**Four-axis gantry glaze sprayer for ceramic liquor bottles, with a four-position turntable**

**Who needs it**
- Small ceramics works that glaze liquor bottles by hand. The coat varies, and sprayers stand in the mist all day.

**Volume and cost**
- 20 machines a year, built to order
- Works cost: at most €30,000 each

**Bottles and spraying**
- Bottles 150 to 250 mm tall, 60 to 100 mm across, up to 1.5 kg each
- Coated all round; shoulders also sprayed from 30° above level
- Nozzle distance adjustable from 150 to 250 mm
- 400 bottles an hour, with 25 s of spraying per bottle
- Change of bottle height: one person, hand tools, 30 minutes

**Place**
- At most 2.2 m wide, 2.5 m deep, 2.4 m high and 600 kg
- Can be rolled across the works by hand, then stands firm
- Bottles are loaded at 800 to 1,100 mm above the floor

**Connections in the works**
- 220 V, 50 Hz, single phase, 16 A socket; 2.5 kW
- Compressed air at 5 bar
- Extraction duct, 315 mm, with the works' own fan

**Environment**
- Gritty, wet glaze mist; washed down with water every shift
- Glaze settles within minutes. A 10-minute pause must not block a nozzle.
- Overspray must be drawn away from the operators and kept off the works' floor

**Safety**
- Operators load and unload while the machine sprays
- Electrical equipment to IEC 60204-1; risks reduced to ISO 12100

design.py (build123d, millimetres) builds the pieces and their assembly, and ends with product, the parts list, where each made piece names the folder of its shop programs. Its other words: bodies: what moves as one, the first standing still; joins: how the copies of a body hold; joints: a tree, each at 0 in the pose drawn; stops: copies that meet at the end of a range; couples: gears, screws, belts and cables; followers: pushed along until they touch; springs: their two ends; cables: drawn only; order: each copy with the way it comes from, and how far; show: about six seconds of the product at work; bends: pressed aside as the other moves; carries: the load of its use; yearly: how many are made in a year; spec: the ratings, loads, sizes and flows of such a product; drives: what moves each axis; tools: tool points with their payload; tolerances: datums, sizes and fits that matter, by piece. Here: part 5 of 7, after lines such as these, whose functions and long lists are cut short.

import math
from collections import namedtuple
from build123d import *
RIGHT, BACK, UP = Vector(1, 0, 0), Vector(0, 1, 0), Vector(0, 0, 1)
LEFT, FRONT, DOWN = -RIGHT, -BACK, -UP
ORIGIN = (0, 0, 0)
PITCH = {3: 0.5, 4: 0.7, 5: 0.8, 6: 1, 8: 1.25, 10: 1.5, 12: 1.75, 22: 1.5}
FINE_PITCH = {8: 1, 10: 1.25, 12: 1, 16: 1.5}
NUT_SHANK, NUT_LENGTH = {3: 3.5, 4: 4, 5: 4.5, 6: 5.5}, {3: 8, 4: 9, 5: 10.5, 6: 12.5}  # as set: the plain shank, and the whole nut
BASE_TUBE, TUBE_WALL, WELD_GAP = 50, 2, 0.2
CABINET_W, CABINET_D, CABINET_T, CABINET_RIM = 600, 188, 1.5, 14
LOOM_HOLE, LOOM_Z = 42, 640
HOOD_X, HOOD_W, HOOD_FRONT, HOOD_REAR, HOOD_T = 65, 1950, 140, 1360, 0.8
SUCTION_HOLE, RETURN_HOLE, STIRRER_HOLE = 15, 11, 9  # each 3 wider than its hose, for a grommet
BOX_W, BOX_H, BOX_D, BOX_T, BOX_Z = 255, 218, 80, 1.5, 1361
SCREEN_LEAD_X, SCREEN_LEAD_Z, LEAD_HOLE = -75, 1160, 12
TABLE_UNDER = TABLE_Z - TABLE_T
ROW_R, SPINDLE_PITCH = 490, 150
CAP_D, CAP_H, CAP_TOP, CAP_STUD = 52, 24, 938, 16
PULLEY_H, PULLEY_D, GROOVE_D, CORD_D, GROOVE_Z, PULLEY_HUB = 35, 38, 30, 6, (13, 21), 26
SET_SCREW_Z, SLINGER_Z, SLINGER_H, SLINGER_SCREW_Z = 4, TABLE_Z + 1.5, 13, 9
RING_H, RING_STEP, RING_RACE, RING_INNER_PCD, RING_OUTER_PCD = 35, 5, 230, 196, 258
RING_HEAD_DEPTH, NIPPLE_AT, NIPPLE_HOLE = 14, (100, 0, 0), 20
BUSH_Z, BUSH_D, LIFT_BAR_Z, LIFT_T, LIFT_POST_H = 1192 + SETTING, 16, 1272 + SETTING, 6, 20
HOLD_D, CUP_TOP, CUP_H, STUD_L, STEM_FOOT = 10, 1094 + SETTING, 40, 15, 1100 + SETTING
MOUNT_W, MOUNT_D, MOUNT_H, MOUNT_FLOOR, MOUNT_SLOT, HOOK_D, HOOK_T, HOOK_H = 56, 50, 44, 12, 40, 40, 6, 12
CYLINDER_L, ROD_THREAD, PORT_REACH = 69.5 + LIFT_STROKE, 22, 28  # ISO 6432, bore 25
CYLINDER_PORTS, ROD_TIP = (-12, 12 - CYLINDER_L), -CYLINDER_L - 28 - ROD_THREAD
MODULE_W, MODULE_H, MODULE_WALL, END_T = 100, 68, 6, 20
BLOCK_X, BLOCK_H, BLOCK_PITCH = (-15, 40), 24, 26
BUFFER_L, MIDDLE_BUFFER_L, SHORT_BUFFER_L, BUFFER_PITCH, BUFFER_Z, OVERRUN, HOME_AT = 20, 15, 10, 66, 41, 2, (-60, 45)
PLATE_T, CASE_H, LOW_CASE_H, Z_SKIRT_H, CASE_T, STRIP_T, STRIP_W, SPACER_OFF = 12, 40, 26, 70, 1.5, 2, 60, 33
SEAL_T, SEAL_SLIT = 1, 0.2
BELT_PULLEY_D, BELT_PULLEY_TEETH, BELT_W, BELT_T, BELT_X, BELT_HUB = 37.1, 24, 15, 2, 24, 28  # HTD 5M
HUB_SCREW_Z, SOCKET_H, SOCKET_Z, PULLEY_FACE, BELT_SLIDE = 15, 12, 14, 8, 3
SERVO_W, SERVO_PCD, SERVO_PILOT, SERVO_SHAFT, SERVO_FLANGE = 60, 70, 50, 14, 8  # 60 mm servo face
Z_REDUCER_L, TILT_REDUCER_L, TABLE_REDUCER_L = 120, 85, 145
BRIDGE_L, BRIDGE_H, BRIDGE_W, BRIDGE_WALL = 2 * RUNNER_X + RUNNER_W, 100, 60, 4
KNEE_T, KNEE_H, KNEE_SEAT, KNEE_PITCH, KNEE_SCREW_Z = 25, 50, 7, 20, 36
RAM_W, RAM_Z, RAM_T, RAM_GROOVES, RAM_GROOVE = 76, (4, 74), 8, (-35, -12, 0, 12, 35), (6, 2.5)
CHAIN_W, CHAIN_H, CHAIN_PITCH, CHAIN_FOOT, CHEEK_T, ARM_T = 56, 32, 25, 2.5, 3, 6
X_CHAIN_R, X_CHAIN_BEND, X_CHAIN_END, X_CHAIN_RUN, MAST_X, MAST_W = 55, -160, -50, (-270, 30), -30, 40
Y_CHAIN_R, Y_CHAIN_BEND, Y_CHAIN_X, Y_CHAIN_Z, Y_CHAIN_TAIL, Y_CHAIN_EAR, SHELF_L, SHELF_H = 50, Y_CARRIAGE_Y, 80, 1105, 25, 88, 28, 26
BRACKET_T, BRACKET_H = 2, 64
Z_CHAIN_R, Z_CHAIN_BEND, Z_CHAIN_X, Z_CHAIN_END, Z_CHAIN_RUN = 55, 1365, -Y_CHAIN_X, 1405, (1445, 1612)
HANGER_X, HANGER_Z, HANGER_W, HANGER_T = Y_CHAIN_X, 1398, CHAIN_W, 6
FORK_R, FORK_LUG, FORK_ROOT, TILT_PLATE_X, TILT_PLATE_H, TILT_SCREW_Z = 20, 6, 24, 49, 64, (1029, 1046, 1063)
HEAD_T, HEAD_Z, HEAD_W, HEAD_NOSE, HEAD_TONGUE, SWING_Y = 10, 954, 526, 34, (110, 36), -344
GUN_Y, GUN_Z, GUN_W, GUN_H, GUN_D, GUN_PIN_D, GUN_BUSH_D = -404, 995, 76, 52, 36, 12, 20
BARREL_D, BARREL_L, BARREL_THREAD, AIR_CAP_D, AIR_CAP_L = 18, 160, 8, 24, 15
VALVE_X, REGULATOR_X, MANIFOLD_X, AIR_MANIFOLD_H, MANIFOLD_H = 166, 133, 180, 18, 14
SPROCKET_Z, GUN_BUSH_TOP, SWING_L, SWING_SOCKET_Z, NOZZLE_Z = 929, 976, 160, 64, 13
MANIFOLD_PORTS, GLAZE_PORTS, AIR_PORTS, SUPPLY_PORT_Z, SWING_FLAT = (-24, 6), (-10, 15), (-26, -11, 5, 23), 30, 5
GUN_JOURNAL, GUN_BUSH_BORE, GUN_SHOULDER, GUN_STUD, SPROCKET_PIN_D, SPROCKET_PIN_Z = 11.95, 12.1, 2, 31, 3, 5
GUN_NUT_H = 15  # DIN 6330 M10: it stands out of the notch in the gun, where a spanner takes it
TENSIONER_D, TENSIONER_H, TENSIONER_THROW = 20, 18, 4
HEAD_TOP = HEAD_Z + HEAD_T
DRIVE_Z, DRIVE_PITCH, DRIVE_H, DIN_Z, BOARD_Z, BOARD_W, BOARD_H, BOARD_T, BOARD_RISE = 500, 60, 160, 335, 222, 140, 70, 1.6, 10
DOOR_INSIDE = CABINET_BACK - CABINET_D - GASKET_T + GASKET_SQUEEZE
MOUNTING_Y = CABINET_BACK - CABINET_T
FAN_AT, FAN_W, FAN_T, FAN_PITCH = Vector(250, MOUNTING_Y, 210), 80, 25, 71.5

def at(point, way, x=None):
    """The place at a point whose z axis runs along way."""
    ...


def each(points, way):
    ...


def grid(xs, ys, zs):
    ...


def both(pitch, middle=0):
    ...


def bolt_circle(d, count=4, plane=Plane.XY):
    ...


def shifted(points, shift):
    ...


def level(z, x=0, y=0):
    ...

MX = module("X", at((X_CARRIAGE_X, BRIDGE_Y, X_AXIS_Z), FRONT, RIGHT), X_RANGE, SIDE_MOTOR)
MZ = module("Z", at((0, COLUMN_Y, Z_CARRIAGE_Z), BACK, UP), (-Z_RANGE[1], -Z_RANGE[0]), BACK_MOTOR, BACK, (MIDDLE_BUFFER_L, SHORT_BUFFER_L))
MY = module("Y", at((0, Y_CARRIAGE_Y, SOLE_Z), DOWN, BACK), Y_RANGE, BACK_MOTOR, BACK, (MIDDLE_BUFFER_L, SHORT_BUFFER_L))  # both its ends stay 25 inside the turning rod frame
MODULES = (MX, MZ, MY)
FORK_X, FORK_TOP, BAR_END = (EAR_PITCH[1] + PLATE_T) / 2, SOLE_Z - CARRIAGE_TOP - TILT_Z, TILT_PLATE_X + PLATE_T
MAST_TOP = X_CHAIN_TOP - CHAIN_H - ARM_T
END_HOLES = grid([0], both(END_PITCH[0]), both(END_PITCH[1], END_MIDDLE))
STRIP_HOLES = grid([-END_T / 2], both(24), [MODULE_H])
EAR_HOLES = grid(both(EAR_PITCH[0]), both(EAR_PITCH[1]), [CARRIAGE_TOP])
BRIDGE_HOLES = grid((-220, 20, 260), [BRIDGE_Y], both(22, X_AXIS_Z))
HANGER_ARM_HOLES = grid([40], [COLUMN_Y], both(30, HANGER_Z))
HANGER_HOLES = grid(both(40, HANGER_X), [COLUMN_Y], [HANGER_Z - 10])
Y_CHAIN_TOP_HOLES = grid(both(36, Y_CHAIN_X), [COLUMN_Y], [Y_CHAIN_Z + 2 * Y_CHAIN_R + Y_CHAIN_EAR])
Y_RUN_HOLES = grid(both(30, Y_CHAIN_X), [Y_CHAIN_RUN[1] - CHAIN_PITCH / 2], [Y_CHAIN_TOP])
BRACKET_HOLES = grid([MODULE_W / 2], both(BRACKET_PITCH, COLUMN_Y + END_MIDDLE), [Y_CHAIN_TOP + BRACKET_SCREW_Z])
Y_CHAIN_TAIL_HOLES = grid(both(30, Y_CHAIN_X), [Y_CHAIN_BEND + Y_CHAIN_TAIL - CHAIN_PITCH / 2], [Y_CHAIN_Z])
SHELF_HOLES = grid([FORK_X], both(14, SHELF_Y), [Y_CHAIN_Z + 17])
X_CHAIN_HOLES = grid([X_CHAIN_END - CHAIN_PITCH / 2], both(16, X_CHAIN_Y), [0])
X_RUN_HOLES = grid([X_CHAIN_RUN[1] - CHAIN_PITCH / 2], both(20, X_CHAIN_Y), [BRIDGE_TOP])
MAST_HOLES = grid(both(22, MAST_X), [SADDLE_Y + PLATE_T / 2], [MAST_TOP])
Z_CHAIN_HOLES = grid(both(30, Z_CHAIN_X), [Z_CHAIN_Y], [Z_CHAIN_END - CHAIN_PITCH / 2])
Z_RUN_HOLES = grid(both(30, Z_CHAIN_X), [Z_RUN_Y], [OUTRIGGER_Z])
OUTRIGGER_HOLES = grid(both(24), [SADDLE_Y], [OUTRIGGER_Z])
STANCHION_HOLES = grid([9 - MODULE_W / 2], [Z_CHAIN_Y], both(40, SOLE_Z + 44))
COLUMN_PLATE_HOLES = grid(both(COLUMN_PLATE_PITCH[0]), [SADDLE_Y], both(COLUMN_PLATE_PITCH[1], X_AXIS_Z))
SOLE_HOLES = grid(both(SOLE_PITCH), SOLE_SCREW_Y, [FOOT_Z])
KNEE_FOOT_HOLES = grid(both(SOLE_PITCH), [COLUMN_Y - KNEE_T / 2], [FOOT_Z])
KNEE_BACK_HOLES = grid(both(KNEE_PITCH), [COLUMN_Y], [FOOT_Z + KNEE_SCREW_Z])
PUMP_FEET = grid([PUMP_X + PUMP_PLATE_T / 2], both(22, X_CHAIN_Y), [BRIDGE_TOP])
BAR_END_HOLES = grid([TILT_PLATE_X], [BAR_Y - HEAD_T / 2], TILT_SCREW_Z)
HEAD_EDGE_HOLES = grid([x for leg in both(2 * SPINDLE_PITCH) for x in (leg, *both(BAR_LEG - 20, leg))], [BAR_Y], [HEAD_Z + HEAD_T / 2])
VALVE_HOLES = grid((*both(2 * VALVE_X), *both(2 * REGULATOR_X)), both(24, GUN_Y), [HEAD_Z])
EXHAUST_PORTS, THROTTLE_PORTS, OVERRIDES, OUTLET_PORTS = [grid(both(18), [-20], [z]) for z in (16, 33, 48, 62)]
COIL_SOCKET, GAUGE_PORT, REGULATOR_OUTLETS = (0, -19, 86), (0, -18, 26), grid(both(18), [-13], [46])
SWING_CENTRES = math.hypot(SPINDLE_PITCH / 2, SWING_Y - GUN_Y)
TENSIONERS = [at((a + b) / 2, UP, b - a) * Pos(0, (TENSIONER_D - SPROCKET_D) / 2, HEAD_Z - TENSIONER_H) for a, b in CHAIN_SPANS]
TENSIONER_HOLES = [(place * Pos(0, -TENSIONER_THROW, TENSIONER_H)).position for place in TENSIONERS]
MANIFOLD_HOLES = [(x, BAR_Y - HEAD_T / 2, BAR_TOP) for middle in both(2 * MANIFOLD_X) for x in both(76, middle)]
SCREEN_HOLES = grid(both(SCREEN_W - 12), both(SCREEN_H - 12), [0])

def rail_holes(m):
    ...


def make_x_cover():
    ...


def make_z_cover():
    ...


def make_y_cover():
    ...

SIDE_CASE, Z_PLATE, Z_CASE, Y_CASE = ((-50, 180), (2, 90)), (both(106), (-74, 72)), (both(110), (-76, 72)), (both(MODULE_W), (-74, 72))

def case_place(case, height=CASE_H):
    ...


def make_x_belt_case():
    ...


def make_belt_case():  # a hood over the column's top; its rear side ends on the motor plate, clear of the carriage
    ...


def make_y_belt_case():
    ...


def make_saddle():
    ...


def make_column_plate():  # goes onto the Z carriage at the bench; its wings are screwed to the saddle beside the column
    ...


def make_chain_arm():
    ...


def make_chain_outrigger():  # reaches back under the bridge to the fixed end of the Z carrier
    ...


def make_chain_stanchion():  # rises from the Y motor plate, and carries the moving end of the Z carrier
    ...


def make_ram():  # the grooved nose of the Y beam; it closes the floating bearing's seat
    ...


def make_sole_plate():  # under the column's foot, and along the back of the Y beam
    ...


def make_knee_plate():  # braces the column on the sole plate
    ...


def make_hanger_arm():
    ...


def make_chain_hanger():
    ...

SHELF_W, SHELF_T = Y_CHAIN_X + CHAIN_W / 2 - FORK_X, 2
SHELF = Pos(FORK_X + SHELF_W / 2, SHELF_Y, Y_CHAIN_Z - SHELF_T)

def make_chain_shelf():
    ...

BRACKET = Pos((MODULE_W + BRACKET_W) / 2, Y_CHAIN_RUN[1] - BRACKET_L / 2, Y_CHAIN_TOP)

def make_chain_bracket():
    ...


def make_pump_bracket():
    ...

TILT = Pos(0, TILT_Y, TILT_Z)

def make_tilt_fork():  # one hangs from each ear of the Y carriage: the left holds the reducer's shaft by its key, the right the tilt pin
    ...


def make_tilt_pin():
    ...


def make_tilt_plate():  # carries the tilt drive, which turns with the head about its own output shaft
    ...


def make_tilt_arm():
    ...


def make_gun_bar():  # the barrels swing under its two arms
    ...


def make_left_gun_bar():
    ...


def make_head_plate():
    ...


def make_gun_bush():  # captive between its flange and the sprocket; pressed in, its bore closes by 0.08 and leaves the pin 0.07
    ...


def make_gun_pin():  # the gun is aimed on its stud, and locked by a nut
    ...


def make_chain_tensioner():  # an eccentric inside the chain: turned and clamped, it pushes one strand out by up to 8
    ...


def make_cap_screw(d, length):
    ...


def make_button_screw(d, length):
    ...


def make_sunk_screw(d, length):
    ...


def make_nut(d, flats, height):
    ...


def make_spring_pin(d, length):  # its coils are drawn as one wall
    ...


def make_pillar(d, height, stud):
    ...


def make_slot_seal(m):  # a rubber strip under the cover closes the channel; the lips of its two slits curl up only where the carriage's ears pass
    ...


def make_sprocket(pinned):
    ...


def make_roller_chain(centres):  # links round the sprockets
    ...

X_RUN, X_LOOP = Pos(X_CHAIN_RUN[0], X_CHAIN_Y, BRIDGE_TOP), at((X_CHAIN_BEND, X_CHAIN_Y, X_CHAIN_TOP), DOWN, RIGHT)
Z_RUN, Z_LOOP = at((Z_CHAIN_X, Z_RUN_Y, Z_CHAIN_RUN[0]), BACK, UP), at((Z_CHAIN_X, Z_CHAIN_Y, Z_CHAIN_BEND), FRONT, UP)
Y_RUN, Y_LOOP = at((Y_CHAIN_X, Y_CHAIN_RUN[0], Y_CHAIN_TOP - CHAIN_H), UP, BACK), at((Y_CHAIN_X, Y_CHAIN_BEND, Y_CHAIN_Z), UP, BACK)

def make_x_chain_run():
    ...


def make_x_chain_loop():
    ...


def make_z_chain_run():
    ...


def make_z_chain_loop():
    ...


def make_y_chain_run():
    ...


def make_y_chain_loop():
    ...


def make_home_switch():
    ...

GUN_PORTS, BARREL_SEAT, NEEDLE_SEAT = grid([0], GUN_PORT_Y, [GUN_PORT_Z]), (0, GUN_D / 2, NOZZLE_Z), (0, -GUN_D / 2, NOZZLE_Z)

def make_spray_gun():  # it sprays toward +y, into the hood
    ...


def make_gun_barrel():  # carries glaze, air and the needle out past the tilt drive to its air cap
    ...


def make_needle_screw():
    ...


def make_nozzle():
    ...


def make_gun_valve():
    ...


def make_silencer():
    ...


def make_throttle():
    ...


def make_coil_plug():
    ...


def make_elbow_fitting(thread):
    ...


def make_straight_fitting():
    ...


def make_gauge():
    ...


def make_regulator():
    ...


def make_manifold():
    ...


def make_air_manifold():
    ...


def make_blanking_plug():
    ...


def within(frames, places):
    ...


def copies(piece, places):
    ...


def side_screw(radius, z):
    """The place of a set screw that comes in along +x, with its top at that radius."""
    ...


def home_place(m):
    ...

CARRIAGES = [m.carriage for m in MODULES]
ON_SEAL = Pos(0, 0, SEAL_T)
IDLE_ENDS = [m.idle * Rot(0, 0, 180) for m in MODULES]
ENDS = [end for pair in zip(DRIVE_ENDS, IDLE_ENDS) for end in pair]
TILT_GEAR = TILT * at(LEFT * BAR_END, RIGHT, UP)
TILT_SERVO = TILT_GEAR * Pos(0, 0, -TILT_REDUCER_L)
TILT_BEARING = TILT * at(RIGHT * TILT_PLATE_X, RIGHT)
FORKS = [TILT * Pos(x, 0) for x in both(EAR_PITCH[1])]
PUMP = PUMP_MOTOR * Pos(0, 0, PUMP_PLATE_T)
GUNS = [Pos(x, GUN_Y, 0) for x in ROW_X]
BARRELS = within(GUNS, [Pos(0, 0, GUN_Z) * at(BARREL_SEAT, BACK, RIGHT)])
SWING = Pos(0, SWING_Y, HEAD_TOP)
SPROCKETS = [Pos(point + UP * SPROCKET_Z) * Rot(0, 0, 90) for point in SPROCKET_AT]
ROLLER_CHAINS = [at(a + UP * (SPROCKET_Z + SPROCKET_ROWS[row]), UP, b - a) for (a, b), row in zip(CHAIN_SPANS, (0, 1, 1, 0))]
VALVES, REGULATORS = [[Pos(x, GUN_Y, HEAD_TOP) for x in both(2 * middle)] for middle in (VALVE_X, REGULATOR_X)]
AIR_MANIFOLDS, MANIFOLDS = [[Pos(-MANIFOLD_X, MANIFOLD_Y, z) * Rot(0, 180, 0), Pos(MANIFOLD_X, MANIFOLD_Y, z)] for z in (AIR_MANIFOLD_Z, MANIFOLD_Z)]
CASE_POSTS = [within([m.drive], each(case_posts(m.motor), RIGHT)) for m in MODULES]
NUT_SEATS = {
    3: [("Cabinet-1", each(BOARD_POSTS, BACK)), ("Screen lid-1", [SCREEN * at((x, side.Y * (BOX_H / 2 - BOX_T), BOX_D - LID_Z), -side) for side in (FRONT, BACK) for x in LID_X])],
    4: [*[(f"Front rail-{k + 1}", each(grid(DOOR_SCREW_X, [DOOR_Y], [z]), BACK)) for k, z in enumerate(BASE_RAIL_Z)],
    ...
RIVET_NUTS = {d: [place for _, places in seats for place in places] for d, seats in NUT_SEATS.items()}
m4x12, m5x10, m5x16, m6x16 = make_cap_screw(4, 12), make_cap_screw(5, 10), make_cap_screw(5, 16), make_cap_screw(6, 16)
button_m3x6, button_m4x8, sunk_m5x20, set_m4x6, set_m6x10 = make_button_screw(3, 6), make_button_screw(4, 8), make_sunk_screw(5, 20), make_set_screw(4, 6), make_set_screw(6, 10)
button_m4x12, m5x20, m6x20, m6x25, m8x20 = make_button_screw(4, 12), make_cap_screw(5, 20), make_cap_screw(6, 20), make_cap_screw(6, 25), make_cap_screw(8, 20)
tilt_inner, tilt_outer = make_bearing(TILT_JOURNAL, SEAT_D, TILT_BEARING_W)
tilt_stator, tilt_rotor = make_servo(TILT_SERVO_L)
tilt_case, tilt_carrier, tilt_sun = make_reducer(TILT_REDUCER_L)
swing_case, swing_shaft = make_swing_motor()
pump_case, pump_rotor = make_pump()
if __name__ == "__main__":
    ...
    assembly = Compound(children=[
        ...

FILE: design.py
        *copies(make_pillar(4, CASE_H - CASE_T, 8), CASE_POSTS[0]),  # Case pillar
        *copies(make_pillar(4, LOW_CASE_H - CASE_T, 8), CASE_POSTS[1] + CASE_POSTS[2]),  # Short pillar
        MX.drive * case_place(SIDE_CASE) * make_x_belt_case(),  # X belt case-1
        MZ.drive * case_place(Z_CASE, LOW_CASE_H) * make_belt_case(),  # Belt case-1
        MY.drive * case_place(Y_CASE, LOW_CASE_H) * make_y_belt_case(),  # Y belt case-1
        *copies(button_m4x8, [post * Pos(0, 0, height) for posts, height in zip(CASE_POSTS, (CASE_H, LOW_CASE_H, LOW_CASE_H)) for post in posts]),  # Case screw
        MX.drive * ON_SEAL * make_x_cover(),  # X cover-1
        MZ.drive * ON_SEAL * make_z_cover(),  # Z cover-1
        MY.drive * ON_SEAL * make_y_cover(),  # Y cover-1
        *copies(make_button_screw(3, 8), within(ENDS, each(shifted(STRIP_HOLES, UP * (SEAL_T + STRIP_T)), UP))),  # Cover screw
        MX.drive * make_slot_seal(MX),  # X slot seal-1
        MZ.drive * make_slot_seal(MZ),  # Z slot seal-1
        MY.drive * make_slot_seal(MY),  # Y slot seal-1
        *copies(make_home_switch(), [home_place(m) for m in MODULES]),  # Home switch

        *copies(make_cap_screw(6, 10), each(shifted(BRIDGE_HOLES, BACK * BRIDGE_WALL), BACK)),  # Bridge screw
        Pos(ORIGIN) * make_saddle(),  # Saddle-1
        *copies(m5x16, within(CARRIAGES, each(shifted(EAR_HOLES, UP * 6), UP))),  # Ear screw
        Pos(ORIGIN) * make_column_plate(),  # Column plate-1
        *copies(m6x16, each(shifted(COLUMN_PLATE_HOLES, FRONT * (PLATE_T - 6.5)), FRONT)),  # Column screw
        Pos(ORIGIN) * make_sole_plate(),  # Sole plate-1
        *copies(make_cap_screw(6, 12), each(shifted(SOLE_HOLES, DOWN * 6.5), UP)),  # Sole screw
        Pos(ORIGIN) * make_knee_plate(),  # Knee plate-1
        *copies(m6x25, each(shifted(KNEE_FOOT_HOLES, UP * KNEE_SEAT), UP) + each(shifted(KNEE_BACK_HOLES, FRONT * (KNEE_T - 6.5)), FRONT)),  # Knee screw
        IDLE_ENDS[2] * make_ram(),  # Ram-1
        *copies(make_sunk_screw(6, 20), within(IDLE_ENDS[2:], each(shifted(END_HOLES, RIGHT * RAM_T), RIGHT))),  # Ram screw
        Pos(ORIGIN) * make_chain_arm(),  # Chain arm-1
        *copies(m4x12, each(shifted(MAST_HOLES, UP * ARM_T), UP)),  # Chain arm screw
        X_RUN * make_x_chain_run(),  # X carrier run-1
        X_LOOP * make_x_chain_loop(),  # X carrier loop-1
        Pos(ORIGIN) * make_chain_outrigger(),  # Chain outrigger-1
        *copies(m5x16, each(shifted(OUTRIGGER_HOLES, BACK * 6), FRONT)),  # Outrigger screw
        Pos(ORIGIN) * make_chain_stanchion(),  # Chain stanchion-1
        *copies(m5x16, each(STANCHION_HOLES, FRONT)),  # Stanchion screw
        Z_RUN * make_z_chain_run(),  # Z carrier run-1
        Z_LOOP * make_z_chain_loop(),  # Z carrier loop-1
        Pos(ORIGIN) * make_hanger_arm(),  # Hanger arm-1
        Pos(ORIGIN) * make_chain_hanger(),  # Chain hanger-1
        *copies(m4x12, each(shifted(HANGER_ARM_HOLES + HANGER_HOLES, FRONT * HANGER_T), FRONT)),  # Hanger screw
        SHELF * make_chain_shelf(),  # Chain shelf-1
        *copies(button_m4x8, each(shifted(SHELF_HOLES, RIGHT * SHELF_T), RIGHT)),  # Shelf screw with thread lock
        BRACKET * make_chain_bracket(),  # Chain bracket-1
        Y_RUN * make_y_chain_run(),  # Y carrier run-1
        Y_LOOP * make_y_chain_loop(),  # Y carrier loop-1
        *copies(button_m4x8, each(shifted(X_RUN_HOLES, UP * CHAIN_FOOT), UP) + each(shifted(X_CHAIN_HOLES, UP * (MAST_TOP + ARM_T + CHAIN_FOOT)), UP)
                + each(shifted(Y_CHAIN_TOP_HOLES, FRONT * BRACKET_T), FRONT) + each(shifted(Z_RUN_HOLES, BACK * CHAIN_FOOT), BACK) + each(shifted(Z_CHAIN_HOLES, FRONT * CHAIN_FOOT), FRONT)
                + each(shifted(BRACKET_HOLES, RIGHT * BRACKET_T), RIGHT)),  # Chain screw
        *copies(button_m4x12, each(shifted(Y_CHAIN_TAIL_HOLES, UP * CHAIN_FOOT), UP) + each(shifted(Y_RUN_HOLES, DOWN * CHAIN_FOOT), DOWN)),  # Chain tail screw
        Pos(ORIGIN) * make_pump_bracket(),  # Pump bracket-1
        *copies(m6x16, each(shifted(PUMP_FEET, DOWN * BRIDGE_WALL), DOWN)),  # Bracket screw with thread lock
        PUMP * pump_case,  # Glaze pump-1
        PUMP * pump_rotor,  # Pump rotor-1
        *copies(m5x16, within([PUMP], each(bolt_circle(SERVO_PCD, 4, level(SERVO_FLANGE)), UP))),  # Pump screw

        *copies(make_tilt_fork(), FORKS),  # Tilt fork
        *copies(set_m6x10, within(FORKS, [at(DOWN * (SERVO_SHAFT / 2 + 10), DOWN)])),  # Fork set screw
        TILT * at(RIGHT * FORK_X, RIGHT) * make_tilt_pin(),  # Tilt pin-1
        TILT_BEARING * tilt_inner,  # Tilt bearing inner-1
        TILT_BEARING * tilt_outer,  # Tilt bearing outer-1
        TILT * make_tilt_arm(),  # Tilt arm-1
        TILT * Pos(-TILT_PLATE_X - BAR_END, 0) * make_tilt_plate(),  # Tilt plate-1
        *copies(make_button_screw(5, 20), within([TILT_GEAR], each(bolt_circle(SERVO_PCD, 4, level(PLATE_T)), UP))),  # Tilt plate screw
        TILT_GEAR * tilt_case,  # Tilt reducer-1
        TILT_GEAR * Rot(0, 0, -90) * tilt_carrier,  # Tilt planet carrier-1
        TILT_GEAR * tilt_sun,  # Tilt sun-1
        TILT_SERVO * tilt_stator,  # Tilt stator-1
        TILT_SERVO * tilt_rotor,  # Tilt rotor-1
        Pos(ORIGIN) * make_gun_bar(),  # Gun bar-1
        Pos(ORIGIN) * make_left_gun_bar(),  # Left gun bar-1
        *copies(make_button_screw(5, 25), each(shifted(BAR_END_HOLES, LEFT * 2 * TILT_PLATE_X), RIGHT) + each(BAR_END_HOLES, LEFT)),  # Arm screw
        Pos(ORIGIN) * make_head_plate(),  # Head plate-1
        *copies(m5x20, each(HEAD_EDGE_HOLES, BACK)),  # Head plate screw
        SWING * swing_case,  # Swing motor-1
        SWING * Rot(0, 0, 90) * swing_shaft,  # Swing motor shaft-1
        *copies(sunk_m5x20, each(bolt_circle(SERVO_PCD, 4, level(HEAD_Z, 0, SWING_Y)) + VALVE_HOLES, DOWN)),  # Underside screw
        *copies(make_gun_bush(), within(GUNS, [Pos(0, 0, HEAD_TOP)])),  # Gun bush
        *copies(make_gun_pin(), within(GUNS, [Pos(0, 0, GUN_BUSH_TOP) * Rot(0, 0, 90)])),  # Gun pin
        *copies(make_nut(10, 16, GUN_NUT_H), within(GUNS, [Pos(0, 0, GUN_Z - GUN_NUT_H)])),  # Gun lock nut
        *copies(make_spray_gun(), within(GUNS, [Pos(0, 0, GUN_Z)])),  # Spray gun
        *copies(make_needle_screw(), within(GUNS, [Pos(0, 0, GUN_Z) * at(NEEDLE_SEAT, FRONT)])),  # Needle screw
        *copies(make_elbow_fitting(6), [gun * Pos(0, 0, GUN_Z) * at(port, UP, way) for gun, way in zip(GUNS, (RIGHT, LEFT) * 2) for port in GUN_PORTS]),  # Gun elbow
        *copies(make_gun_barrel(), BARRELS),  # Gun barrel
        *copies(make_nozzle(), within(BARRELS, [Pos(0, 0, BARREL_L)])),  # Nozzle
        *copies(make_sprocket(True), SPROCKETS[:4]),  # Sprocket
        *copies(make_spring_pin(SPROCKET_PIN_D, 24), within(SPROCKETS[:4], [at((-12, 0, SPROCKET_PIN_Z), RIGHT)])),  # Sprocket pin
        SPROCKETS[4] * make_sprocket(False),  # Swing sprocket-1
        *copies(set_m4x6, within(SPROCKETS[4:], side_screw(SWING_FLAT + 6, SET_SCREW_Z))),  # Sprocket set screw
        *copies(make_roller_chain(SWING_CENTRES), ROLLER_CHAINS[:2]),  # Inner chain
        *copies(make_roller_chain(SPINDLE_PITCH), ROLLER_CHAINS[2:]),  # Outer chain
        *copies(make_chain_tensioner(), TENSIONERS),  # Chain tensioner
        *copies(make_cap_screw(5, 25), each(shifted(TENSIONER_HOLES, DOWN * TENSIONER_H), DOWN)),  # Tensioner screw
        *copies(make_gun_valve(), VALVES),  # Gun valve
        *copies(make_silencer(), within(VALVES, each(EXHAUST_PORTS, FRONT))),  # Silencer
        *copies(make_throttle(), within(VALVES, each(THROTTLE_PORTS, FRONT))),  # Throttle
        *copies(make_elbow_fitting(5), within(VALVES, [at(port, FRONT, UP) for port in OUTLET_PORTS])),  # Elbow fitting
        *copies(make_coil_plug(), within(VALVES, [at(COIL_SOCKET, FRONT, UP)])),  # Coil plug
        *copies(make_regulator(), REGULATORS),  # Air regulator
        *copies(make_gauge(), within(REGULATORS, [at(GAUGE_PORT, FRONT, RIGHT)])),  # Pressure gauge
        *copies(make_straight_fitting(), within(REGULATORS, each(REGULATOR_OUTLETS, UP))),  # Straight fitting
        *copies(make_manifold(), MANIFOLDS),  # Manifold
        *copies(make_air_manifold(), AIR_MANIFOLDS),  # Air manifold
        AIR_MANIFOLDS[0] * at((AIR_PORTS[3], 14, 0), BACK) * make_blanking_plug(),  # Blanking plug-1

        *copies(make_cap_screw(4, 40), each(shifted(MANIFOLD_HOLES, UP * (AIR_MANIFOLD_H + MANIFOLD_H)), UP)),  # Manifold screw
    ])


# ---------------------------------------------------------------- pieces

STAINLESS, ALUMINIUM, ACETAL = "stainless steel 304", "aluminium 6061-T6", "acetal (POM)"
ISOLATOR = "clip-on isolator switch 2-pole 230 V 25 A, with 6 mm extension shaft"
DOOR_HANDLE = "door-coupling rotary handle IP65 for a 6 mm shaft, padlockable, with door interlock"
BLUE, NAVY, PALE_BLUE, SILVER = "#1478dc anodised", "#0c2a5c anodised", "#5585d0 anodised", "aluminium"


def made(material, finish, *names, **more):
    return {name: {"folder": name.lower().replace(" ", "_"), "material": material, "finish": finish, **more} for name in names}


def bought(what, finish, grams, threads=(), **more):
    return {"bought": what, "finish": finish, "grams": grams, **({"threads": list(threads)} if threads else {}), **more}


def standard(size, *names):
    return {name: {"bought": size, "finish": "stainless steel", "material": STAINLESS} for name in names}


def threads(d, points, way, length, male=False, pitch=None):
    return [{"male": male, "d": d, "pitch": pitch or PITCH[d], "from": list(Vector(p)), "to": list(Vector(p) + way * length)} for p in points]


def servo_pieces(name, what, grams):
    return {f"{name} stator": bought(what, "#26282c paint", 0.75 * grams), f"{name} rotor": bought(what, "steel", 0.25 * grams)}


def reducer_pieces(name, what, grams, length, thread=5, pcd=SERVO_PCD, motor_pcd=SERVO_PCD):
    taps = threads(thread, bolt_circle(pcd), DOWN, 14) + threads(5, bolt_circle(motor_pcd, 4, level(-length)), UP, 12)
    return {f"{name} reducer": bought(what, "#26282c paint", 0.6 * grams, taps), f"{name} planet carrier": bought(what, "steel", 0.3 * grams), f"{name} sun": bought(what, "steel", 0.1 * grams, threads(4, [(-15, 0, HUB_SCREW_Z - length)], RIGHT, 8))}


GUIDE = "linear guide EG15, 15 mm profile rail with EGH15SA blocks"
BALL_SCREW = "ball screw 1610 C7, 16 mm, lead 10 mm, with flanged nut and keyed end"
SLEWING = "slewing ring bearing 170 x 305 x 40, sealed, external gear module 2.5, 120 teeth"
SPIN_GEARMOTOR = "geared motor 220 V 120 W, 10:1, 140 rpm, 6.5 N m, with speed encoder"
SWING_ACTUATOR = "geared servo motor 60 mm, 220 V 200 W, 10:1, 5.7 N m, 17-bit absolute encoder"
CYLINDER = "air cylinder ISO 6432, bore 25, stroke 60, double acting, 5 bar, with reed position sensors and throttle fittings"
HOSE_PUMP = "peristaltic pump head 3 cm3 a turn, 2.5 bar, keyed hollow shaft"
HMI = "touchscreen panel 8.4 inch 24 V 10 W"
THRUST = "double-row angular contact ball bearing 3201-2RS, 12 x 32 x 15.9"

PIECES = {
    **made(STAINLESS, "stainless steel", "Leg", "Loom leg", "Front rail", "Rear rail", "Side rail", "Bearer", "Drive bearer", "Hood sill", "Sill link", "Castor pad", "Tank shelf", "Door", "Side panel", "Cabinet",
           "Tray", "Post", "Control post", "Front beam", "Rear beam", "Side beam", "Runner", "Cross beam", "Sensor beam", "Bay beam", "Lifter beam", "Bridge", "Hood roof", "Duct collar", "Screen box", "Screen lid",
           "Button plate", "Drive plate", "Splash collar", "Hatch collar", "Spin plate", "Centre flange", "Centre column", "Deck", "Inner post", "Post shoe", "Table top", "Table skirt", "Table rib", "Spindle housing",
           "Upright foot", "Upright", "Height collar", "Cross rod", "Hold down rod", "Lift bar", "Lift plate", "X belt case", "X cover", "Z cover", "Y cover", "Chain shelf", "Chain bracket", "Tilt fork", "Tilt pin",
           "Rear hood sill", "Post base", "Post sleeve", "Post cap", "Slim post", "Hood pan", "Left hood floor", "Right hood floor",
           "Gun pin", "Table hub", "Bridge rib", "Tray collar", "Hood foot", "Hood post", "Left hood tie", "Right hood tie", "Plenum", "Hood lintel", "Hood rafter",
           "Inlet backing", "Cabinet door", "Hatch lid", "Reducer adapter", "Spin arm", "Spin pivot", "Spin stop", "Spin spring", "Spindle upstand", "Bearing spacer", "Mouth cone"),
    **made(STAINLESS, "#b4b4a0 paint", "Hood side", "Left hood side", "Middle hood step", "Rear hood step"),
    **made(STAINLESS, "#a3a384 paint", "Hood back", "Left hood back", "Right hood back", "Baffle", "Left baffle"),
    **made(STAINLESS, "#0c2a5c paint", "Belt case", "Y belt case"),
    **made(STAINLESS, "stainless steel", "Spindle", threads=threads(6, [(0, 0, CAP_TOP - CAP_H - TABLE_UNDER)], UP, CAP_STUD, True)),
    **made(STAINLESS, "stainless steel", "Lift stem", threads=threads(6, [(0, 0, LIFT_BAR_Z - STEM_FOOT)], UP, STUD_L, True)),
    **made(STAINLESS, "stainless steel", "Lift post", threads=threads(6, [ORIGIN], UP, LIFT_POST_H)),
    **made("steel C45", "blackened steel", "Pinion"),
    **made(ALUMINIUM, SILVER, "Spin wheel", "Corner block", "Guide block", "X channel", "Y channel", "Carriage", "End block", "Z motor plate", "Ram", "Chain arm",
           "Tilt plate", "Tilt arm", "Chain outrigger", "Chain stanchion"),
    **made(ALUMINIUM, BLUE, "X motor plate", "Y motor plate", "End plate", "Chain hanger", "Pump bracket", "Cylinder mount", "Sole plate", "Knee plate"),
    **made(ALUMINIUM, NAVY, "Z channel", "Hanger arm", "Saddle", "Column plate"),
    **made(ALUMINIUM, PALE_BLUE, "Gun bar", "Left gun bar", "Head plate"),
    **made(ALUMINIUM, "black anodised", "Lifter hook", threads=threads(10, [ORIGIN], DOWN, HOOK_H, False, FINE_PITCH[10])),
    **made(ACETAL, "#d9b98a plastic", "Bottle cap", threads=threads(6, [ORIGIN], UP, CAP_STUD + 2)),
    **made(ACETAL, "black plastic", "Slinger"),
    **made(ACETAL, "white plastic", "Spindle pulley", "Row wheel", "Gun bush", "Chain tensioner"),
    **made(ACETAL, "grey plastic", "Guide bush"),
    **made("FR4", "green", "Valve board"),

    # On the gantry and the turntable, every screw, stud and set screw that goes into metal has medium thread lock
    **standard("ISO4762 M4x10", "Housing screw"),
    **standard("ISO4762 M4x12", "Rail screw", "Chain arm screw", "Hanger screw"),
    **standard("ISO4762 M4x35", "Carriage screw", "Fan screw"),
    **standard("ISO4762 M4x40", "Manifold screw"),
    **standard("ISO4762 M5x8", "Sensor screw"),
    **standard("ISO4762 M5x10", "Tank screw", "Deck screw"),
    **standard("ISO4762 M5x16", "Table motor screw", "Motor screw", "Ear screw", "Pump screw", "Runner screw", "Outrigger screw", "Stanchion screw"),
    **standard("ISO4762 M5x20", "Track screw", "Head plate screw"),
    **standard("ISO4762 M5x25", "Tensioner screw"),
    **standard("ISO4762 M5x55", "Mount screw"),
    **standard("ISO4762 M6x10", "Bridge screw", "Door screw"),
    **standard("ISO4762 M6x12", "Sole screw"),
    **standard("ISO4762 M6x16", "Spin motor screw", "Plate screw", "Column screw", "Bracket screw with thread lock"),
    **standard("ISO4762 M6x20", "Spin plate screw"),
    **standard("ISO4762 M6x25", "Drive plate screw", "Knee screw"),
    **standard("ISO4762 M8x16", "Pivot screw"),
    **standard("ISO4762 M8x20", "Upright screw", "Centre screw", "Adapter screw"),
    **standard("ISO4762 M8x30", "Ring screw"),
    **standard("ISO4762 M8x55", "Table screw"),
    **standard("ISO7380 M3x6", "Board screw", "Screen screw"),
    **standard("ISO7380 M3x8", "Cover screw"),
    **standard("ISO7380 M3x10", "Lid screw"),
    **standard("ISO7380 M4x8", "Case screw", "Shelf screw with thread lock", "Chain screw", "Earth screw", "Vent screw", "Pulley screw"),
    **standard("ISO7380 M4x12", "Panel screw", "Cabinet screw", "Button plate screw", "Valve screw", "Chain tail screw", "Air unit screw", "Hatch screw"),
    **standard("ISO7380 M5x20", "Flange screw", "Tilt plate screw"),
    **standard("ISO7380 M5x25", "Arm screw"),
    **standard("ISO10642 M5x20", "Reducer screw", "Underside screw"),
    **standard("ISO10642 M6x16", "Lift plate screw", "End block screw"),
    **standard("ISO10642 M6x20", "Table reducer screw", "Ram screw"),
    **standard("ISO4026 M4x6", "Spindle set screw", "Slinger set screw", "Guide set screw", "Motor set screw", "Sprocket set screw", "Sun set screw"),
    **standard("ISO4026 M6x6", "Collar set screw"),
    **standard("ISO4026 M6x10", "Hub set screw", "Rod set screw", "Fork set screw"),
    **standard("ISO4032 M4", "Earth nut"),
    **standard("ISO4035 M10x1.25", "Hook lock nut"),
    "Gun lock nut": bought("stainless tall hexagon nut DIN 6330, M10, 15 high", "stainless steel", 17, threads(10, [ORIGIN], UP, GUN_NUT_H), material=STAINLESS),
    **standard("ISO7089 M8", "Adapter washer"),
    **{f"M{d} rivet nut": bought(f"stainless blind rivet nut M{d}, flush head", "stainless steel", d * d / 16, threads(d, [(0, 0, shank)], UP, NUT_LENGTH[d] - shank), material=STAINLESS) for d, shank in NUT_SHANK.items()},
    "Pulley washer": bought("stainless wide washer 4.3 x 15 x 1", "stainless steel", 1.3, material=STAINLESS),
    "Parallel key": bought("parallel key DIN 6885 B, 3 x 3 x 14", "steel", 1),
    "Height track": bought("aluminium T-slot profile 20 x 60, slot 6, 160 long, with three counterbores for M5", SILVER, 190),
    "Slot nut": bought("T-slot nut M5 for slot 6", "zinc steel", 3, threads(5, [(0, 0, 0.5)], UP, 4.5)),
    "Cylinder nut": bought("cylinder mounting nut M22 x 1.5", "stainless steel", 16, threads(22, [ORIGIN], UP, 8)),
    "Spring anchor": bought("grooved post M6 for an extension spring", "stainless steel", 10, threads(6, [ORIGIN], DOWN, 7, True)),
    "Grease nipple": bought("grease nipple DIN 71412 A, M6", "zinc steel", 3, threads(6, [ORIGIN], DOWN, 5, True)),
    "Bearing nut": bought("bearing lock nut M12 x 1 with locking set screw", "blackened steel", 12, threads(12, [ORIGIN], UP, 8, False, FINE_PITCH[12])),
    "Thumb screw": bought("stainless knurled thumb screw DIN 464, M4 x 12", "stainless steel", 8, threads(4, [ORIGIN], DOWN, 12, True), material=STAINLESS),
    "Bush circlip": bought("stainless circlip DIN 471, 16 x 1", "stainless steel", 0.7, flexible=True),
    "Sprocket pin": bought("stainless coiled spring pin ISO 8750, 3 x 24, 3.25 across when free", "stainless steel", 0.8, material="stainless spring steel 301"),
    **{f"{name} bearing {ring}": {"bought": f"BEARING {size}"} for name, size in (("Spindle", 6001), ("Floating", 6201), ("Tilt", 6002)) for ring in ("inner", "outer")},
    **{f"Cone bearing {ring}": bought("deep groove ball bearing 626-2RS C3, 6 x 19 x 6", "steel", grams) for ring, grams in (("inner", 2), ("outer", 6))},
    "Bearing wave spring": bought("stainless multi-turn wave spring washer for a 32 mm bearing, free height 9", "stainless steel", 4),
    "Bearing shim": bought("shim washers DIN 988, 22 x 32, a pack of 0.8", "steel", 2.6),
    "Thrust bearing inner": bought(THRUST, "steel", 20),
    "Thrust bearing outer": bought(THRUST, "steel", 38),
    "Slewing inner ring": bought(SLEWING, "steel", 4900, threads(6, [NIPPLE_AT], UP, 8)),
    "Slewing gear ring": bought(SLEWING, "steel", 6900, threads(8, bolt_circle(RING_OUTER_PCD, 8, level(RING_STEP + RING_H)), DOWN, 18)),
    **{f"{m.name} slot seal": bought("self-adhesive sealing strip 99 x 1, slit twice, cut to length", "black rubber", round(0.12 * m.length), material="rubber NBR") for m in MODULES},
    "Door gasket": bought("self-adhesive closed-cell sealing strip 8 x 5", "black rubber", 14, material="EPDM foam"),
    "Lamp gasket": bought("flat gasket 22.5 x 36 x 1.5", "black rubber", 1, material="rubber EPDM"),
    "Spin tyre": bought("friction drive ring, 10 mm cord, bore 56 stretched to 60", "black rubber", 21, material="rubber NBR"),
    **{name: bought(f"cable grommet for a {hole} mm hole in a {wall} mm wall", "black rubber", max(hole // 12, 1), material="rubber EPDM") for name, hole, wall in (
        ("Grommet", LEAD_HOLE, TUBE_WALL), ("Screen grommet", LEAD_HOLE, BOX_T), ("Loom grommet", LOOM_HOLE, CABINET_T + TUBE_WALL), ("Roof grommet", LOOM_HOLE, TUBE_WALL),
        ("Suction grommet", SUCTION_HOLE, HOOD_T), ("Return grommet", RETURN_HOLE, HOOD_T), ("Stirrer grommet", STIRRER_HOLE, HOOD_T))},
    "Earth lock washer": bought("toothed lock washer 4.3 x 8, stainless", "stainless steel", 0.2),
    "Earth lug": bought("crimped earth ring lug M4, 2.5 mm2, tinned copper", "zinc steel", 1.5),
    **{name: bought(f"polyurethane buffer 15 x {length}, 90 Shore A, with M5 stud", "black rubber", 8, threads(5, [ORIGIN], DOWN, 8, True)) for name, length in (("Buffer", BUFFER_L), ("Middle buffer", MIDDLE_BUFFER_L), ("Short buffer", SHORT_BUFFER_L))},

    **servo_pieces("Servo", "AC servo motor 60 mm, 220 V 400 W, 1.27 N m, 3000 rpm, 17-bit absolute encoder", 1300),
    **servo_pieces("Z", "AC servo motor 60 mm, 220 V 400 W, 1.27 N m, 3000 rpm, 17-bit absolute encoder, power-off brake 1.5 N m", 1800),
    **servo_pieces("Tilt", "AC servo motor 60 mm, 220 V 200 W, 0.64 N m, 3000 rpm, 17-bit absolute encoder, power-off brake 1.5 N m", 1300),
    **servo_pieces("Table", "AC servo motor 80 mm, 220 V 750 W, 2.39 N m, 3000 rpm, 17-bit absolute encoder, power-off brake 3.2 N m", 3400),
    **reducer_pieces("Z", "planetary reducer 60 mm, 3:1", 1100, Z_REDUCER_L),
    **reducer_pieces("Tilt", "planetary reducer 60 mm, 20:1", 1200, TILT_REDUCER_L),
    **reducer_pieces("Table", "planetary reducer 90 mm, two stages, 40:1", 4200, TABLE_REDUCER_L, 6, 100, 90),
    "Spin motor": bought(SPIN_GEARMOTOR, "grey paint", 4200),
    "Spin motor shaft": bought(SPIN_GEARMOTOR, "steel", 350),
    "Swing motor": bought(SWING_ACTUATOR, "#1c1d22 paint", 1600, threads(5, bolt_circle(SERVO_PCD), UP, 12)),
    "Swing motor shaft": bought(SWING_ACTUATOR, "steel", 160),
    "Glaze pump": bought(HOSE_PUMP, "stainless steel", 900),
    "Pump rotor": bought(HOSE_PUMP, "stainless steel", 280),
    "Lifter cylinder": bought(CYLINDER, "stainless steel", 220, threads(22, [ORIGIN], UP, 20, True)),
    "Lifter piston": bought(CYLINDER, "chrome", 90, threads(10, [(0, 0, ROD_TIP)], UP, ROD_THREAD, True, FINE_PITCH[10])),
    **{f"{m.name} rail": bought(GUIDE, "steel", round(1.25 * (m.length - 2 * END_T))) for m in MODULES},
    "Rail block": bought(GUIDE, "steel", 90, threads(4, grid([0], both(BLOCK_PITCH), [BLOCK_H]), DOWN, 6.5)),
    **{f"{m.name} ball screw": bought(BALL_SCREW, "steel", round(1.45 * m.length), threads(12, [(0, 0, -1)], UP, 15, True, FINE_PITCH[12]) + threads(4, [(0, 0, BELT_X + PULLEY_FACE - 0.5)], DOWN, 10)) for m in MODULES},
    "Ball nut": bought(BALL_SCREW, "steel", 200),
    "Motor pulley": bought("timing pulley HTD 5M, 24 teeth, 15 wide, bore 14 with keyway", SILVER, 62, threads(4, [(-BELT_HUB / 2, 0, HUB_SCREW_Z)], RIGHT, 7.5)),
    "Driven pulley": bought("steel timing pulley HTD 5M, 24 teeth, no flanges, bore 10 with keyway", "steel", 125),
    "X belt": bought("timing belt HTD 330-5M-15", "black rubber", 20, material="rubber CR"),
    "Short belt": bought("timing belt HTD 280-5M-15", "black rubber", 17, material="rubber CR"),
    "Round belt": bought("endless round belt 6 x 385", "green rubber", 14, material="TPU"),
    "Sprocket": bought("double sprocket for 6 mm roller chain, 20 teeth, bore 12, with pin hole", "blackened steel", 100),
    "Swing sprocket": bought("double sprocket for 6 mm roller chain, 20 teeth, bore 12 with keyway", "blackened steel", 100, threads(4, [(-PULLEY_HUB / 2, 0, SET_SCREW_Z)], RIGHT, 7.5)),
    "Inner chain": bought("roller chain ISO 04, pitch 6, 52 links", "blackened steel", 38),
    "Outer chain": bought("roller chain ISO 04, pitch 6, 70 links", "blackened steel", 50),
    **{f"{name} carrier {part}": bought(f"cable carrier 26 x 43, R{radius}, {links} links, with strain-relief end brackets", finish, 8 * links, material="PA6") for part in ("run", "loop")
       for name, radius, links, finish in (("X", X_CHAIN_R, 19, "#8b8f94 plastic"), ("Z", Z_CHAIN_R, 19, "black plastic"), ("Y", Y_CHAIN_R, 32, "#8b8f94 plastic"))},

    "Red knob": bought("dome knob 24 mm, M6", "#e0505a plastic", 10, threads(6, [ORIGIN], UP, 12)),
    "Clamp lever": bought("adjustable clamping lever M8 x 12", "black plastic", 30, threads(8, [ORIGIN], UP, 12, True)),
    "Spray gun": bought("automatic air spray gun with glaze, air and pilot ports; its piston opens air, then needle", "#0b4428 paint", 330,
                        threads(10, [ORIGIN], UP, 16) + threads(12, [BARREL_SEAT], FRONT, BARREL_THREAD + 1, False, FINE_PITCH[12]) + threads(6, [NEEDLE_SEAT], BACK, 9) + threads(6, GUN_PORTS, DOWN, 5)),
    "Gun barrel": bought("spray gun extension 160 mm, with needle and fan air cap", "stainless steel", 180, threads(12, [ORIGIN], DOWN, BARREL_THREAD, True, FINE_PITCH[12]) + threads(6, [UP * BARREL_L], DOWN, 10)),
    "Needle screw": bought("needle stroke adjuster M6 with click stops", "stainless steel", 10, threads(6, [ORIGIN], DOWN, 8, True)),
    "Gun elbow": bought("stainless swivel push-in elbow M6, for 6 mm tube or, with a reducer, 4 mm", "stainless steel", 7, threads(6, [ORIGIN], DOWN, 4, True)),
    "Nozzle": bought("carbide spray nozzle 1.5 mm", "steel", 3, threads(6, [ORIGIN], DOWN, 8, True)),
    "Gun valve": bought("twin 3/2 solenoid valve 24 V 2 x 2.5 W, common supply port", "#e4e6e8 paint", 260,
                        threads(5, grid([0], both(24), [0]), UP, 11) + threads(5, EXHAUST_PORTS + THROTTLE_PORTS + OUTLET_PORTS, BACK, 5) + threads(8, [COIL_SOCKET], BACK, 6, False, FINE_PITCH[8])),
    "Throttle": bought("screw-in needle throttle M5 with lock nut", "blackened steel", 6, threads(5, [ORIGIN], DOWN, 4, True)),
    "Coil plug": bought("keyed angled plug M8 x 1, 3 poles, IP67", "black plastic", 6, threads(8, [ORIGIN], DOWN, 5, True, FINE_PITCH[8])),
    "Silencer": bought("exhaust throttle silencer M5", "black plastic", 3, threads(5, [ORIGIN], DOWN, 4, True)),
    "Elbow fitting": bought("swivel push-in elbow M5 for 4 mm tube", "black plastic", 4, threads(5, [ORIGIN], DOWN, 4, True)),
    "Air regulator": bought("air regulator, 0 to 6 bar, two outlets", SILVER, 120, threads(5, grid([0], both(24), [0]), UP, 11) + threads(10, [GAUGE_PORT], BACK, 7, False, 1) + threads(6, REGULATOR_OUTLETS, DOWN, 5)),
    "Pressure gauge": bought("square pressure gauge 26 mm, 0 to 6 bar, M10 x 1", "#e4e6e8 plastic", 25, threads(10, [ORIGIN], DOWN, 6, True, 1)),
    "Straight fitting": bought("push-in fitting M6 for 6 mm tube", "stainless steel", 4, threads(6, [ORIGIN], DOWN, 4, True)),
    "Manifold": bought("push-in manifold for liquids, one gallery, two 8 mm and two 6 mm ports", "white plastic", 30),
    "Air manifold": bought("push-in air manifold, one gallery, 12, 10, 8 and 6 mm ports", "white plastic", 40),
    "Blanking plug": bought("push-in blanking plug 12 mm", "white plastic", 3),
    "Lifter valve": bought("5/3 closed-centre solenoid valve 24 V 2 x 3 W on its foot plate, with twin outlet fittings", "#3c6fc0 paint", 260),
    "Table sensor": bought("twin-probe diffuse optical sensor 24 V, range 200 mm, with junction box", "#e4e6e8 paint", 130),
    "Home switch": bought("inductive proximity switch M8 x 1, 24 V, 2 mm on all metals", "stainless steel", 15, threads(8, [ORIGIN], DOWN, MODULE_WALL, True, FINE_PITCH[8])),
    "Air inlet": bought("bulkhead air coupling M22 x 1.5", "stainless steel", 90, threads(22, [ORIGIN], DOWN, 20, True)),
    "Air service unit": bought("air filter and regulator G3/8 with gauge and lockable dump valve, 4 to 6 bar, 2000 Nl/min", SILVER, 320),
    "Mains plug": bought("mains plug IEC 60309, 230 V 16 A, 2P+E", "#2a5cb0 plastic", 130),
    "Glaze tank": bought("glaze pot 10 l with air stirrer, strainer, quick couplings and a back-pressure valve of 0.5 to 2 bar on its return", "stainless steel", 9000),
    "Exhaust filter": bought("drop-in overspray filter cassette 620 x 610 x 20", "#e0e0d4 plastic", 1300),
    "Cabinet fan": bought("axial fan 80 x 80 x 25, 24 V 2 W", "black plastic", 80),
    "Vent filter": bought("louvred filter grille IP54 with mat and gasket, for an 80 mm fan", "grey plastic", 45, threads(4, grid(both(FAN_PITCH), both(FAN_PITCH), [0]), UP, 10)),
    "Mains gland": bought("cable gland M16 x 1.5 with cord grip, 4 to 10 mm, IP68", "grey plastic", 8, threads(16, [ORIGIN], DOWN, 8, True, FINE_PITCH[16])),
    "Gland nut": bought("gland lock nut M16 x 1.5", "grey plastic", 2, threads(16, [ORIGIN], UP, 5, False, FINE_PITCH[16])),
    "Levelling castor": bought("levelling castor 250 kg with M12 stem, pad lowered", "#d8d4c4 paint", 900, threads(12, [ORIGIN], UP, 8, True)),
    "Touchscreen": bought(HMI, "#16181b plastic", 750, threads(3, SCREEN_HOLES, DOWN, 5.5)),
    "Display": bought(HMI, "#7fe0f2 plastic", 100),
    "Stop button": bought("emergency stop button 22 mm, 40 mm mushroom", "#c0202c plastic", 45, threads(22, [ORIGIN], DOWN, 10, True)),
    "Start button": bought("push button 22 mm", "#2f7a58 plastic", 35, threads(22, [ORIGIN], DOWN, 10, True)),
    "Stop contacts": bought("clip-on holder with contact blocks, 2 NC, 24 V", "black plastic", 30),
    "Start contacts": bought("clip-on holder with contact block, 1 NO, 24 V", "black plastic", 20),
    "Signal lamp": bought("amber signal lamp 22 mm, 24 V 1 W, IP67", "#8a5510 plastic", 60, threads(22, [ORIGIN], DOWN, 18, True)),
    "Panel nut": bought("panel nut M22 x 1.5", "black plastic", 2, threads(22, [ORIGIN], UP, 6)),
    **{name: bought(f"hexagon spacer M{d} x {height:g}, male-female", "stainless steel", grams, threads(d, [ORIGIN], DOWN, stud, True) + threads(d, [(0, 0, height)], DOWN, 2 * d)) for name, d, height, stud, grams in (
        ("Case pillar", 4, CASE_H - CASE_T, 8, 12), ("Short pillar", 4, LOW_CASE_H - CASE_T, 8, 8), ("Board pillar", 3, BOARD_RISE, NUT_LENGTH[3], 2), ("Door pillar", 6, MOUNTING_Y - DOOR_INSIDE, 12, 130))},
    "Servo drive": bought("servo drive 220 V, 5.5 A, 17 A peak, with safe torque off and brake output", "#2b2d31 plastic", 1000),
    "Spin inverter": bought("frequency inverter 220 V, 2.5 A", "#2b2d31 plastic", 900),
    "Top hat rail": bought("top hat rail EN 60715, 35 x 7.5 x 560", "zinc steel", 190),
    "Terminal row": bought("clip-on terminal blocks, 12 ways, 32 A, with earth terminal", "grey plastic", 150),
    "Isolator": bought(ISOLATOR, "#e4e4e0 plastic", 175), "Isolator shaft": bought(ISOLATOR, "zinc steel", 35),
    "Isolator handle": bought(DOOR_HANDLE, "yellow plastic", 45, threads(22, [ORIGIN], DOWN, 14, True)), "Isolator knob": bought(DOOR_HANDLE, "#c0202c plastic", 45),
    "Breaker": bought("clip-on circuit breaker 2-pole C16, 230 V, with 30 mA residual-current trip", "#e4e4e0 plastic", 230),
    "Mains filter": bought("clip-on mains filter 230 V 20 A", "zinc steel", 450),
    "Contactor": bought("clip-on contactor 18 A, coil 24 V", "#e4e4e0 plastic", 480),
    "Safety relay": bought("clip-on two-channel safety relay 24 V", "yellow plastic", 200),
    "Power supply": bought("clip-on power supply 230 V to 24 V 5 A", SILVER, 600),
    "Motion controller": bought("clip-on motion controller 24 V, 8 axes, 100 programs", "#2b2d31 plastic", 550),
}


# ---------------------------------------------------------------- bodies, joins and joints

def first(*names):
    return [f"{name}-1" for name in names]


def run(name, count, lot=0):
    """The names of count copies; lot counts such runs from 0."""
    return [f"{name}-{lot * count + k + 1}" for k in range(count)]


def runs(lot=0, **counts):
    return [copy for name, count in counts.items() for copy in run(name.replace("_", " "), count, lot)]


def rail_screws(k):
    before = sum(2 * len(rail_holes(m)) for m in MODULES[:k])
    return [f"Rail screw-{before + n + 1}" for n in range(2 * len(rail_holes(MODULES[k])))]


END_BUFFERS = [*[run("Buffer", 2, k) for k in range(2)], *[run(name, 2, k) for k in range(2) for name in ("Short buffer", "Middle buffer")]]
CASE_PILLARS = [run("Case pillar", 2), run("Short pillar", 2), run("Short pillar", 2, 1)]
BELT_CASES = first("X belt case", "Belt case", "Y belt case")


def module_body(k):
    name = MODULES[k].name
    return [*first(f"{name} channel", f"{name} motor plate", f"{name} cover", f"{name} slot seal"), *run(f"{name} rail", 2), *rail_screws(k), *END_BUFFERS[2 * k], *END_BUFFERS[2 * k + 1], *CASE_PILLARS[k], BELT_CASES[k],
            *runs(k, End_block=2, End_block_screw=8, Bearing_shim=1, Thrust_bearing_outer=1, Floating_bearing_outer=1, Bearing_wave_spring=1, Plate_screw=4, Motor_screw=4, Case_screw=2, Cover_screw=4, Home_switch=1)]


def module_carriage(k):
    return runs(k, Carriage=1, Rail_block=4, Carriage_screw=8, Ball_nut=1, Flange_screw=4, Ear_screw=4)


def motor_pulley(k):
    return runs(k, Motor_pulley=1, Motor_set_screw=1)


def rivet_nuts(host):
    """The rivet nuts of one copy, with their places."""
    hosts = {d: [copy for copy, places in seats for _ in places] for d, seats in NUT_SEATS.items()}
    return {f"M{d} rivet nut-{k + 1}": RIVET_NUTS[d][k] for d in hosts for k, copy in enumerate(hosts[d]) if copy == host}


NUT_HOSTS = sorted({copy for seats in NUT_SEATS.values() for copy, _ in seats})
STATIONS = ("front", "right", "rear", "left")
BODIES = {
    "frame": first("Leg"),
    "X saddle": [*module_carriage(0), *module_carriage(1), *first("Saddle", "Column plate", "Chain arm", "X carrier loop", "Chain outrigger", "Z carrier run"), *runs(Column_screw=4, Chain_arm_screw=2, Outrigger_screw=2),
                 *run("Chain screw", 2, 1), *run("Chain screw", 2, 3)],
    "Z column": [*module_body(1), *module_body(2), *first("Z reducer", "Z stator", "Ram", "Sole plate", "Knee plate", "Hanger arm", "Chain hanger", "Y carrier run", "Chain stanchion", "Z carrier loop"), "Servo stator-2",
                 *runs(Short_belt=2, Reducer_screw=4, Ram_screw=4, Sole_screw=8, Knee_screw=4, Hanger_screw=4, Stanchion_screw=2), *run("Plate screw", 4, 4), *run("Chain screw", 2, 2), *run("Chain screw", 2, 4),
                 "Chain bracket-1", *rivet_nuts("Chain bracket-1"), *run("Chain screw", 2, 5), *run("Chain tail screw", 2, 1)],
    "Y carriage": [*module_carriage(2), *first("Tilt pin", "Tilt bearing inner", "Tilt planet carrier", "Chain shelf", "Y carrier loop"),
                   *runs(Tilt_fork=2, Fork_set_screw=2, Shelf_screw_with_thread_lock=2, Chain_tail_screw=2), *rivet_nuts("Chain shelf-1")],
    "head": [*first("Head plate", "Gun bar", "Left gun bar", "Tilt arm", "Tilt bearing outer", "Tilt plate", "Tilt reducer", "Tilt stator", "Swing motor", "Blanking plug"), *run("Motor screw", 4, 3),
             *runs(Tilt_plate_screw=4, Arm_screw=6, Head_plate_screw=6, Underside_screw=12, Gun_bush=4, Inner_chain=2, Outer_chain=2, Chain_tensioner=4, Tensioner_screw=4,
                   Gun_valve=2, Silencer=4, Throttle=4, Elbow_fitting=4, Coil_plug=2, Air_regulator=2, Pressure_gauge=2, Straight_fitting=4, Manifold=2, Air_manifold=2, Manifold_screw=4)],
    "swing shaft": first("Swing motor shaft", "Swing sprocket", "Sprocket set screw"),
    **{f"gun {k + 1}": runs(k, Gun_pin=1, Gun_lock_nut=1, Spray_gun=1, Needle_screw=1, Gun_elbow=3, Gun_barrel=1, Nozzle=1, Sprocket=1, Sprocket_pin=1) for k in range(4)},
    **{f"{m.name} screw": [f"{m.name} ball screw-1", *runs(k, Thrust_bearing_inner=1, Floating_bearing_inner=1, Bearing_nut=1, Parallel_key=1, Driven_pulley=1, Pulley_washer=1, Pulley_screw=1)] for k, m in enumerate(MODULES)},
    "X rotor": ["Servo rotor-1", *motor_pulley(0)],
    "Z output": ["Z planet carrier-1", *motor_pulley(1)],
    "Z rotor": first("Z rotor", "Z sun", "Sun set screw"),
    "Y rotor": ["Servo rotor-2", *motor_pulley(2)],
    "tilt rotor": [*first("Tilt rotor", "Tilt sun"), "Sun set screw-2"],
    "pump rotor": ["Servo rotor-3", "Pump rotor-1"],
    "isolator": first("Isolator shaft", "Isolator knob"),
    "turntable": [*first("Slewing gear ring", "Table hub", "Table top"),
                  *runs(Table_screw=8, Table_skirt=4, Table_rib=8, Spindle_upstand=16, Spindle_housing=16, Housing_screw=32, Spindle_bearing_outer=32, Round_belt=12, Upright_foot=4, Upright=4, Upright_screw=4, Height_collar=4,
                        Collar_set_screw=4, Corner_block=4, Clamp_lever=4, Cross_rod=8, Rod_set_screw=16, Guide_block=20, Guide_set_screw=40, Guide_bush=20, Bush_circlip=20)],
    "pinion": first("Pinion", "Hub set screw", "Table planet carrier"),
    "table rotor": [*first("Table rotor", "Table sun"), "Sun set screw-3"],
    "spin arm": [*first("Spin arm", "Spin motor", "Spring anchor"), *run("Spin motor screw", 4), *runs(16, Spindle_housing=1, Housing_screw=2, Spindle_bearing_outer=2)],
    "spin wheel": [*first("Spin motor shaft", "Spin wheel", "Spin tyre"), "Hub set screw-2"],
    **{f"spindle {k + 1}": runs(k, Spindle=1, Slinger=1, Slinger_set_screw=1, Bottle_cap=1, Spindle_set_screw=1, Spindle_bearing_inner=2, Bearing_spacer=1) for k in range(16)},
    **{f"{name} hold-down": runs(k, Lift_bar=1, Lift_stem=1, Lift_post=1, Lift_plate=1, Lift_plate_screw=1) for k, name in enumerate(STATIONS)},
    **{f"rod {k + 1}": runs(k, Hold_down_rod=1, Red_knob=1, Cone_bearing_inner=1) for k in range(16)},
    **{f"cone {k + 1}": runs(k, Mouth_cone=1, Cone_bearing_outer=1) for k in range(16)},
    **{f"{name} lifter": runs(k, Lifter_piston=1, Lifter_hook=1, Hook_lock_nut=1) for k, name in enumerate(STATIONS[1::2])},
}
PULLEYS = [f"Row wheel-{k // 4 + 1}" if k % 4 == 1 else f"Spindle pulley-{k + 1 - (k + 2) // 4}" for k in range(16)]
for number, pulley in enumerate(PULLEYS, 1):
    BODIES[f"spindle {number}"].append(pulley)


def joined(how, *pairs):
    return [[a, b, how] for a, others in pairs for b in others]


LEGS = {"front": ["Leg-1", "Loom leg-1"], "rear": ["Leg-2", "Leg-3"], "right": ["Loom leg-1", "Leg-3"], "left": ["Leg-1", "Leg-2"]}
BEAMS, SILLS, BAFFLES, WINGS = first("Front beam", "Rear beam"), first("Hood sill", "Rear hood sill"), first("Left baffle", "Baffle"), first("Left hood back", "Right hood back")
LEFT_WALLS = first("Left hood side", "Middle hood step", "Rear hood step")
JOINS = [
    # TIG welds; long seams on thin sheet are stitched
    *joined("weld", *[(rail, LEGS["front"]) for rail in run("Front rail", 2)], *[(rail, LEGS["rear"]) for rail in run("Rear rail", 2)],
            *[(rail, LEGS[side]) for k, side in enumerate(("right", "left")) for rail in run("Side rail", 2, k)],
            ("Bearer-1", first("Front rail", "Rear rail")), *[(bearer, ["Front rail-2", "Rear rail-2"]) for bearer in run("Drive bearer", 2)],
            ("Hood sill-1", LEGS["rear"]), *[(link, SILLS) for link in run("Sill link", 2)],
            *[(pad, [leg]) for pad, leg in zip(run("Castor pad", 6), ("Leg-1", "Leg-2", SILLS[1], "Loom leg-1", "Leg-3", SILLS[1]))],
            ("Tank shelf-1", ["Bearer-1", "Side rail-3"]), ("Cabinet-1", run("Front rail", 2)),
            ("Tray-1", ["Front rail-2", "Rear rail-2", "Side rail-2", "Side rail-4", "Splash collar-1", "Hatch collar-1", "Control post-1", *runs(Post=3, Tray_collar=2)]),
            ("Front beam-1", first("Post", "Control post")), ("Rear beam-1", ["Post-2", "Post-3"]), *[(beam, BEAMS) for beam in runs(Side_beam=2, Runner=2)],
            ("Cross beam-1", run("Runner", 2)), ("Bridge-1", runs(Runner=2, Bridge_rib=2)),
            *[(beam, runs(k, Runner=1, Side_beam=1)) for k, pair in enumerate((first("Sensor beam", "Lifter beam"), ("Bay beam-1", "Lifter beam-2"))) for beam in pair],
            ("Hood side-1", [*SILLS, WINGS[1], BAFFLES[1]]), (LEFT_WALLS[1], [SILLS[0], *LEFT_WALLS[::2]]), (LEFT_WALLS[2], [SILLS[1], WINGS[0], BAFFLES[0]]), (BAFFLES[0], BAFFLES[1:]),
            ("Hood back-1", [*WINGS, "Plenum-1"]), ("Hood roof-1", ["Hood side-1", *LEFT_WALLS, *WINGS]), ("Plenum-1", first("Duct collar")),
            ("Hood pan-1", ["Tray-1", "Tray collar-3", "Hood side-1", *LEFT_WALLS[1:], *WINGS, *first("Left hood floor", "Right hood floor")]),
            ("Left hood floor-1", ["Tray-1", LEFT_WALLS[0]]), ("Right hood floor-1", ["Tray-1", "Hood side-1"]),
            ("Hood foot-1", ["Side rail-1", "Side rail-3", *run("Hood post", 2)]), ("Hood post-1", first("Left hood side", "Left hood tie")), ("Hood post-2", first("Hood side", "Right hood tie")),
            ("Left hood tie-1", ["Side beam-2"]), ("Right hood tie-1", ["Side beam-1"]), ("Hood lintel-1", [*run("Hood post", 2), *first("Hood roof", "Inlet backing")]),
            ("Hood roof-1", runs(Inlet_backing=1, Hood_rafter=3)),
            ("Screen box-1", first("Control post")), ("Centre column-1", first("Centre flange", "Deck")),
            *[pair for k in range(2) for pair in ((f"Inner post-{k + 1}", run("Post cap", 2, k)), (f"Slim post-{k + 1}", run("Post shoe", 2, k)),
                                                  (f"Post base-{k + 1}", runs(2 * k, Post_shoe=1, Post_cap=1)), (f"Post sleeve-{k + 1}", runs(2 * k + 1, Post_shoe=1, Post_cap=1)))],
            ("Table top-1", runs(Table_skirt=4, Table_rib=8, Table_hub=1, Spindle_upstand=16)), ("Table hub-1", run("Table rib", 8))),
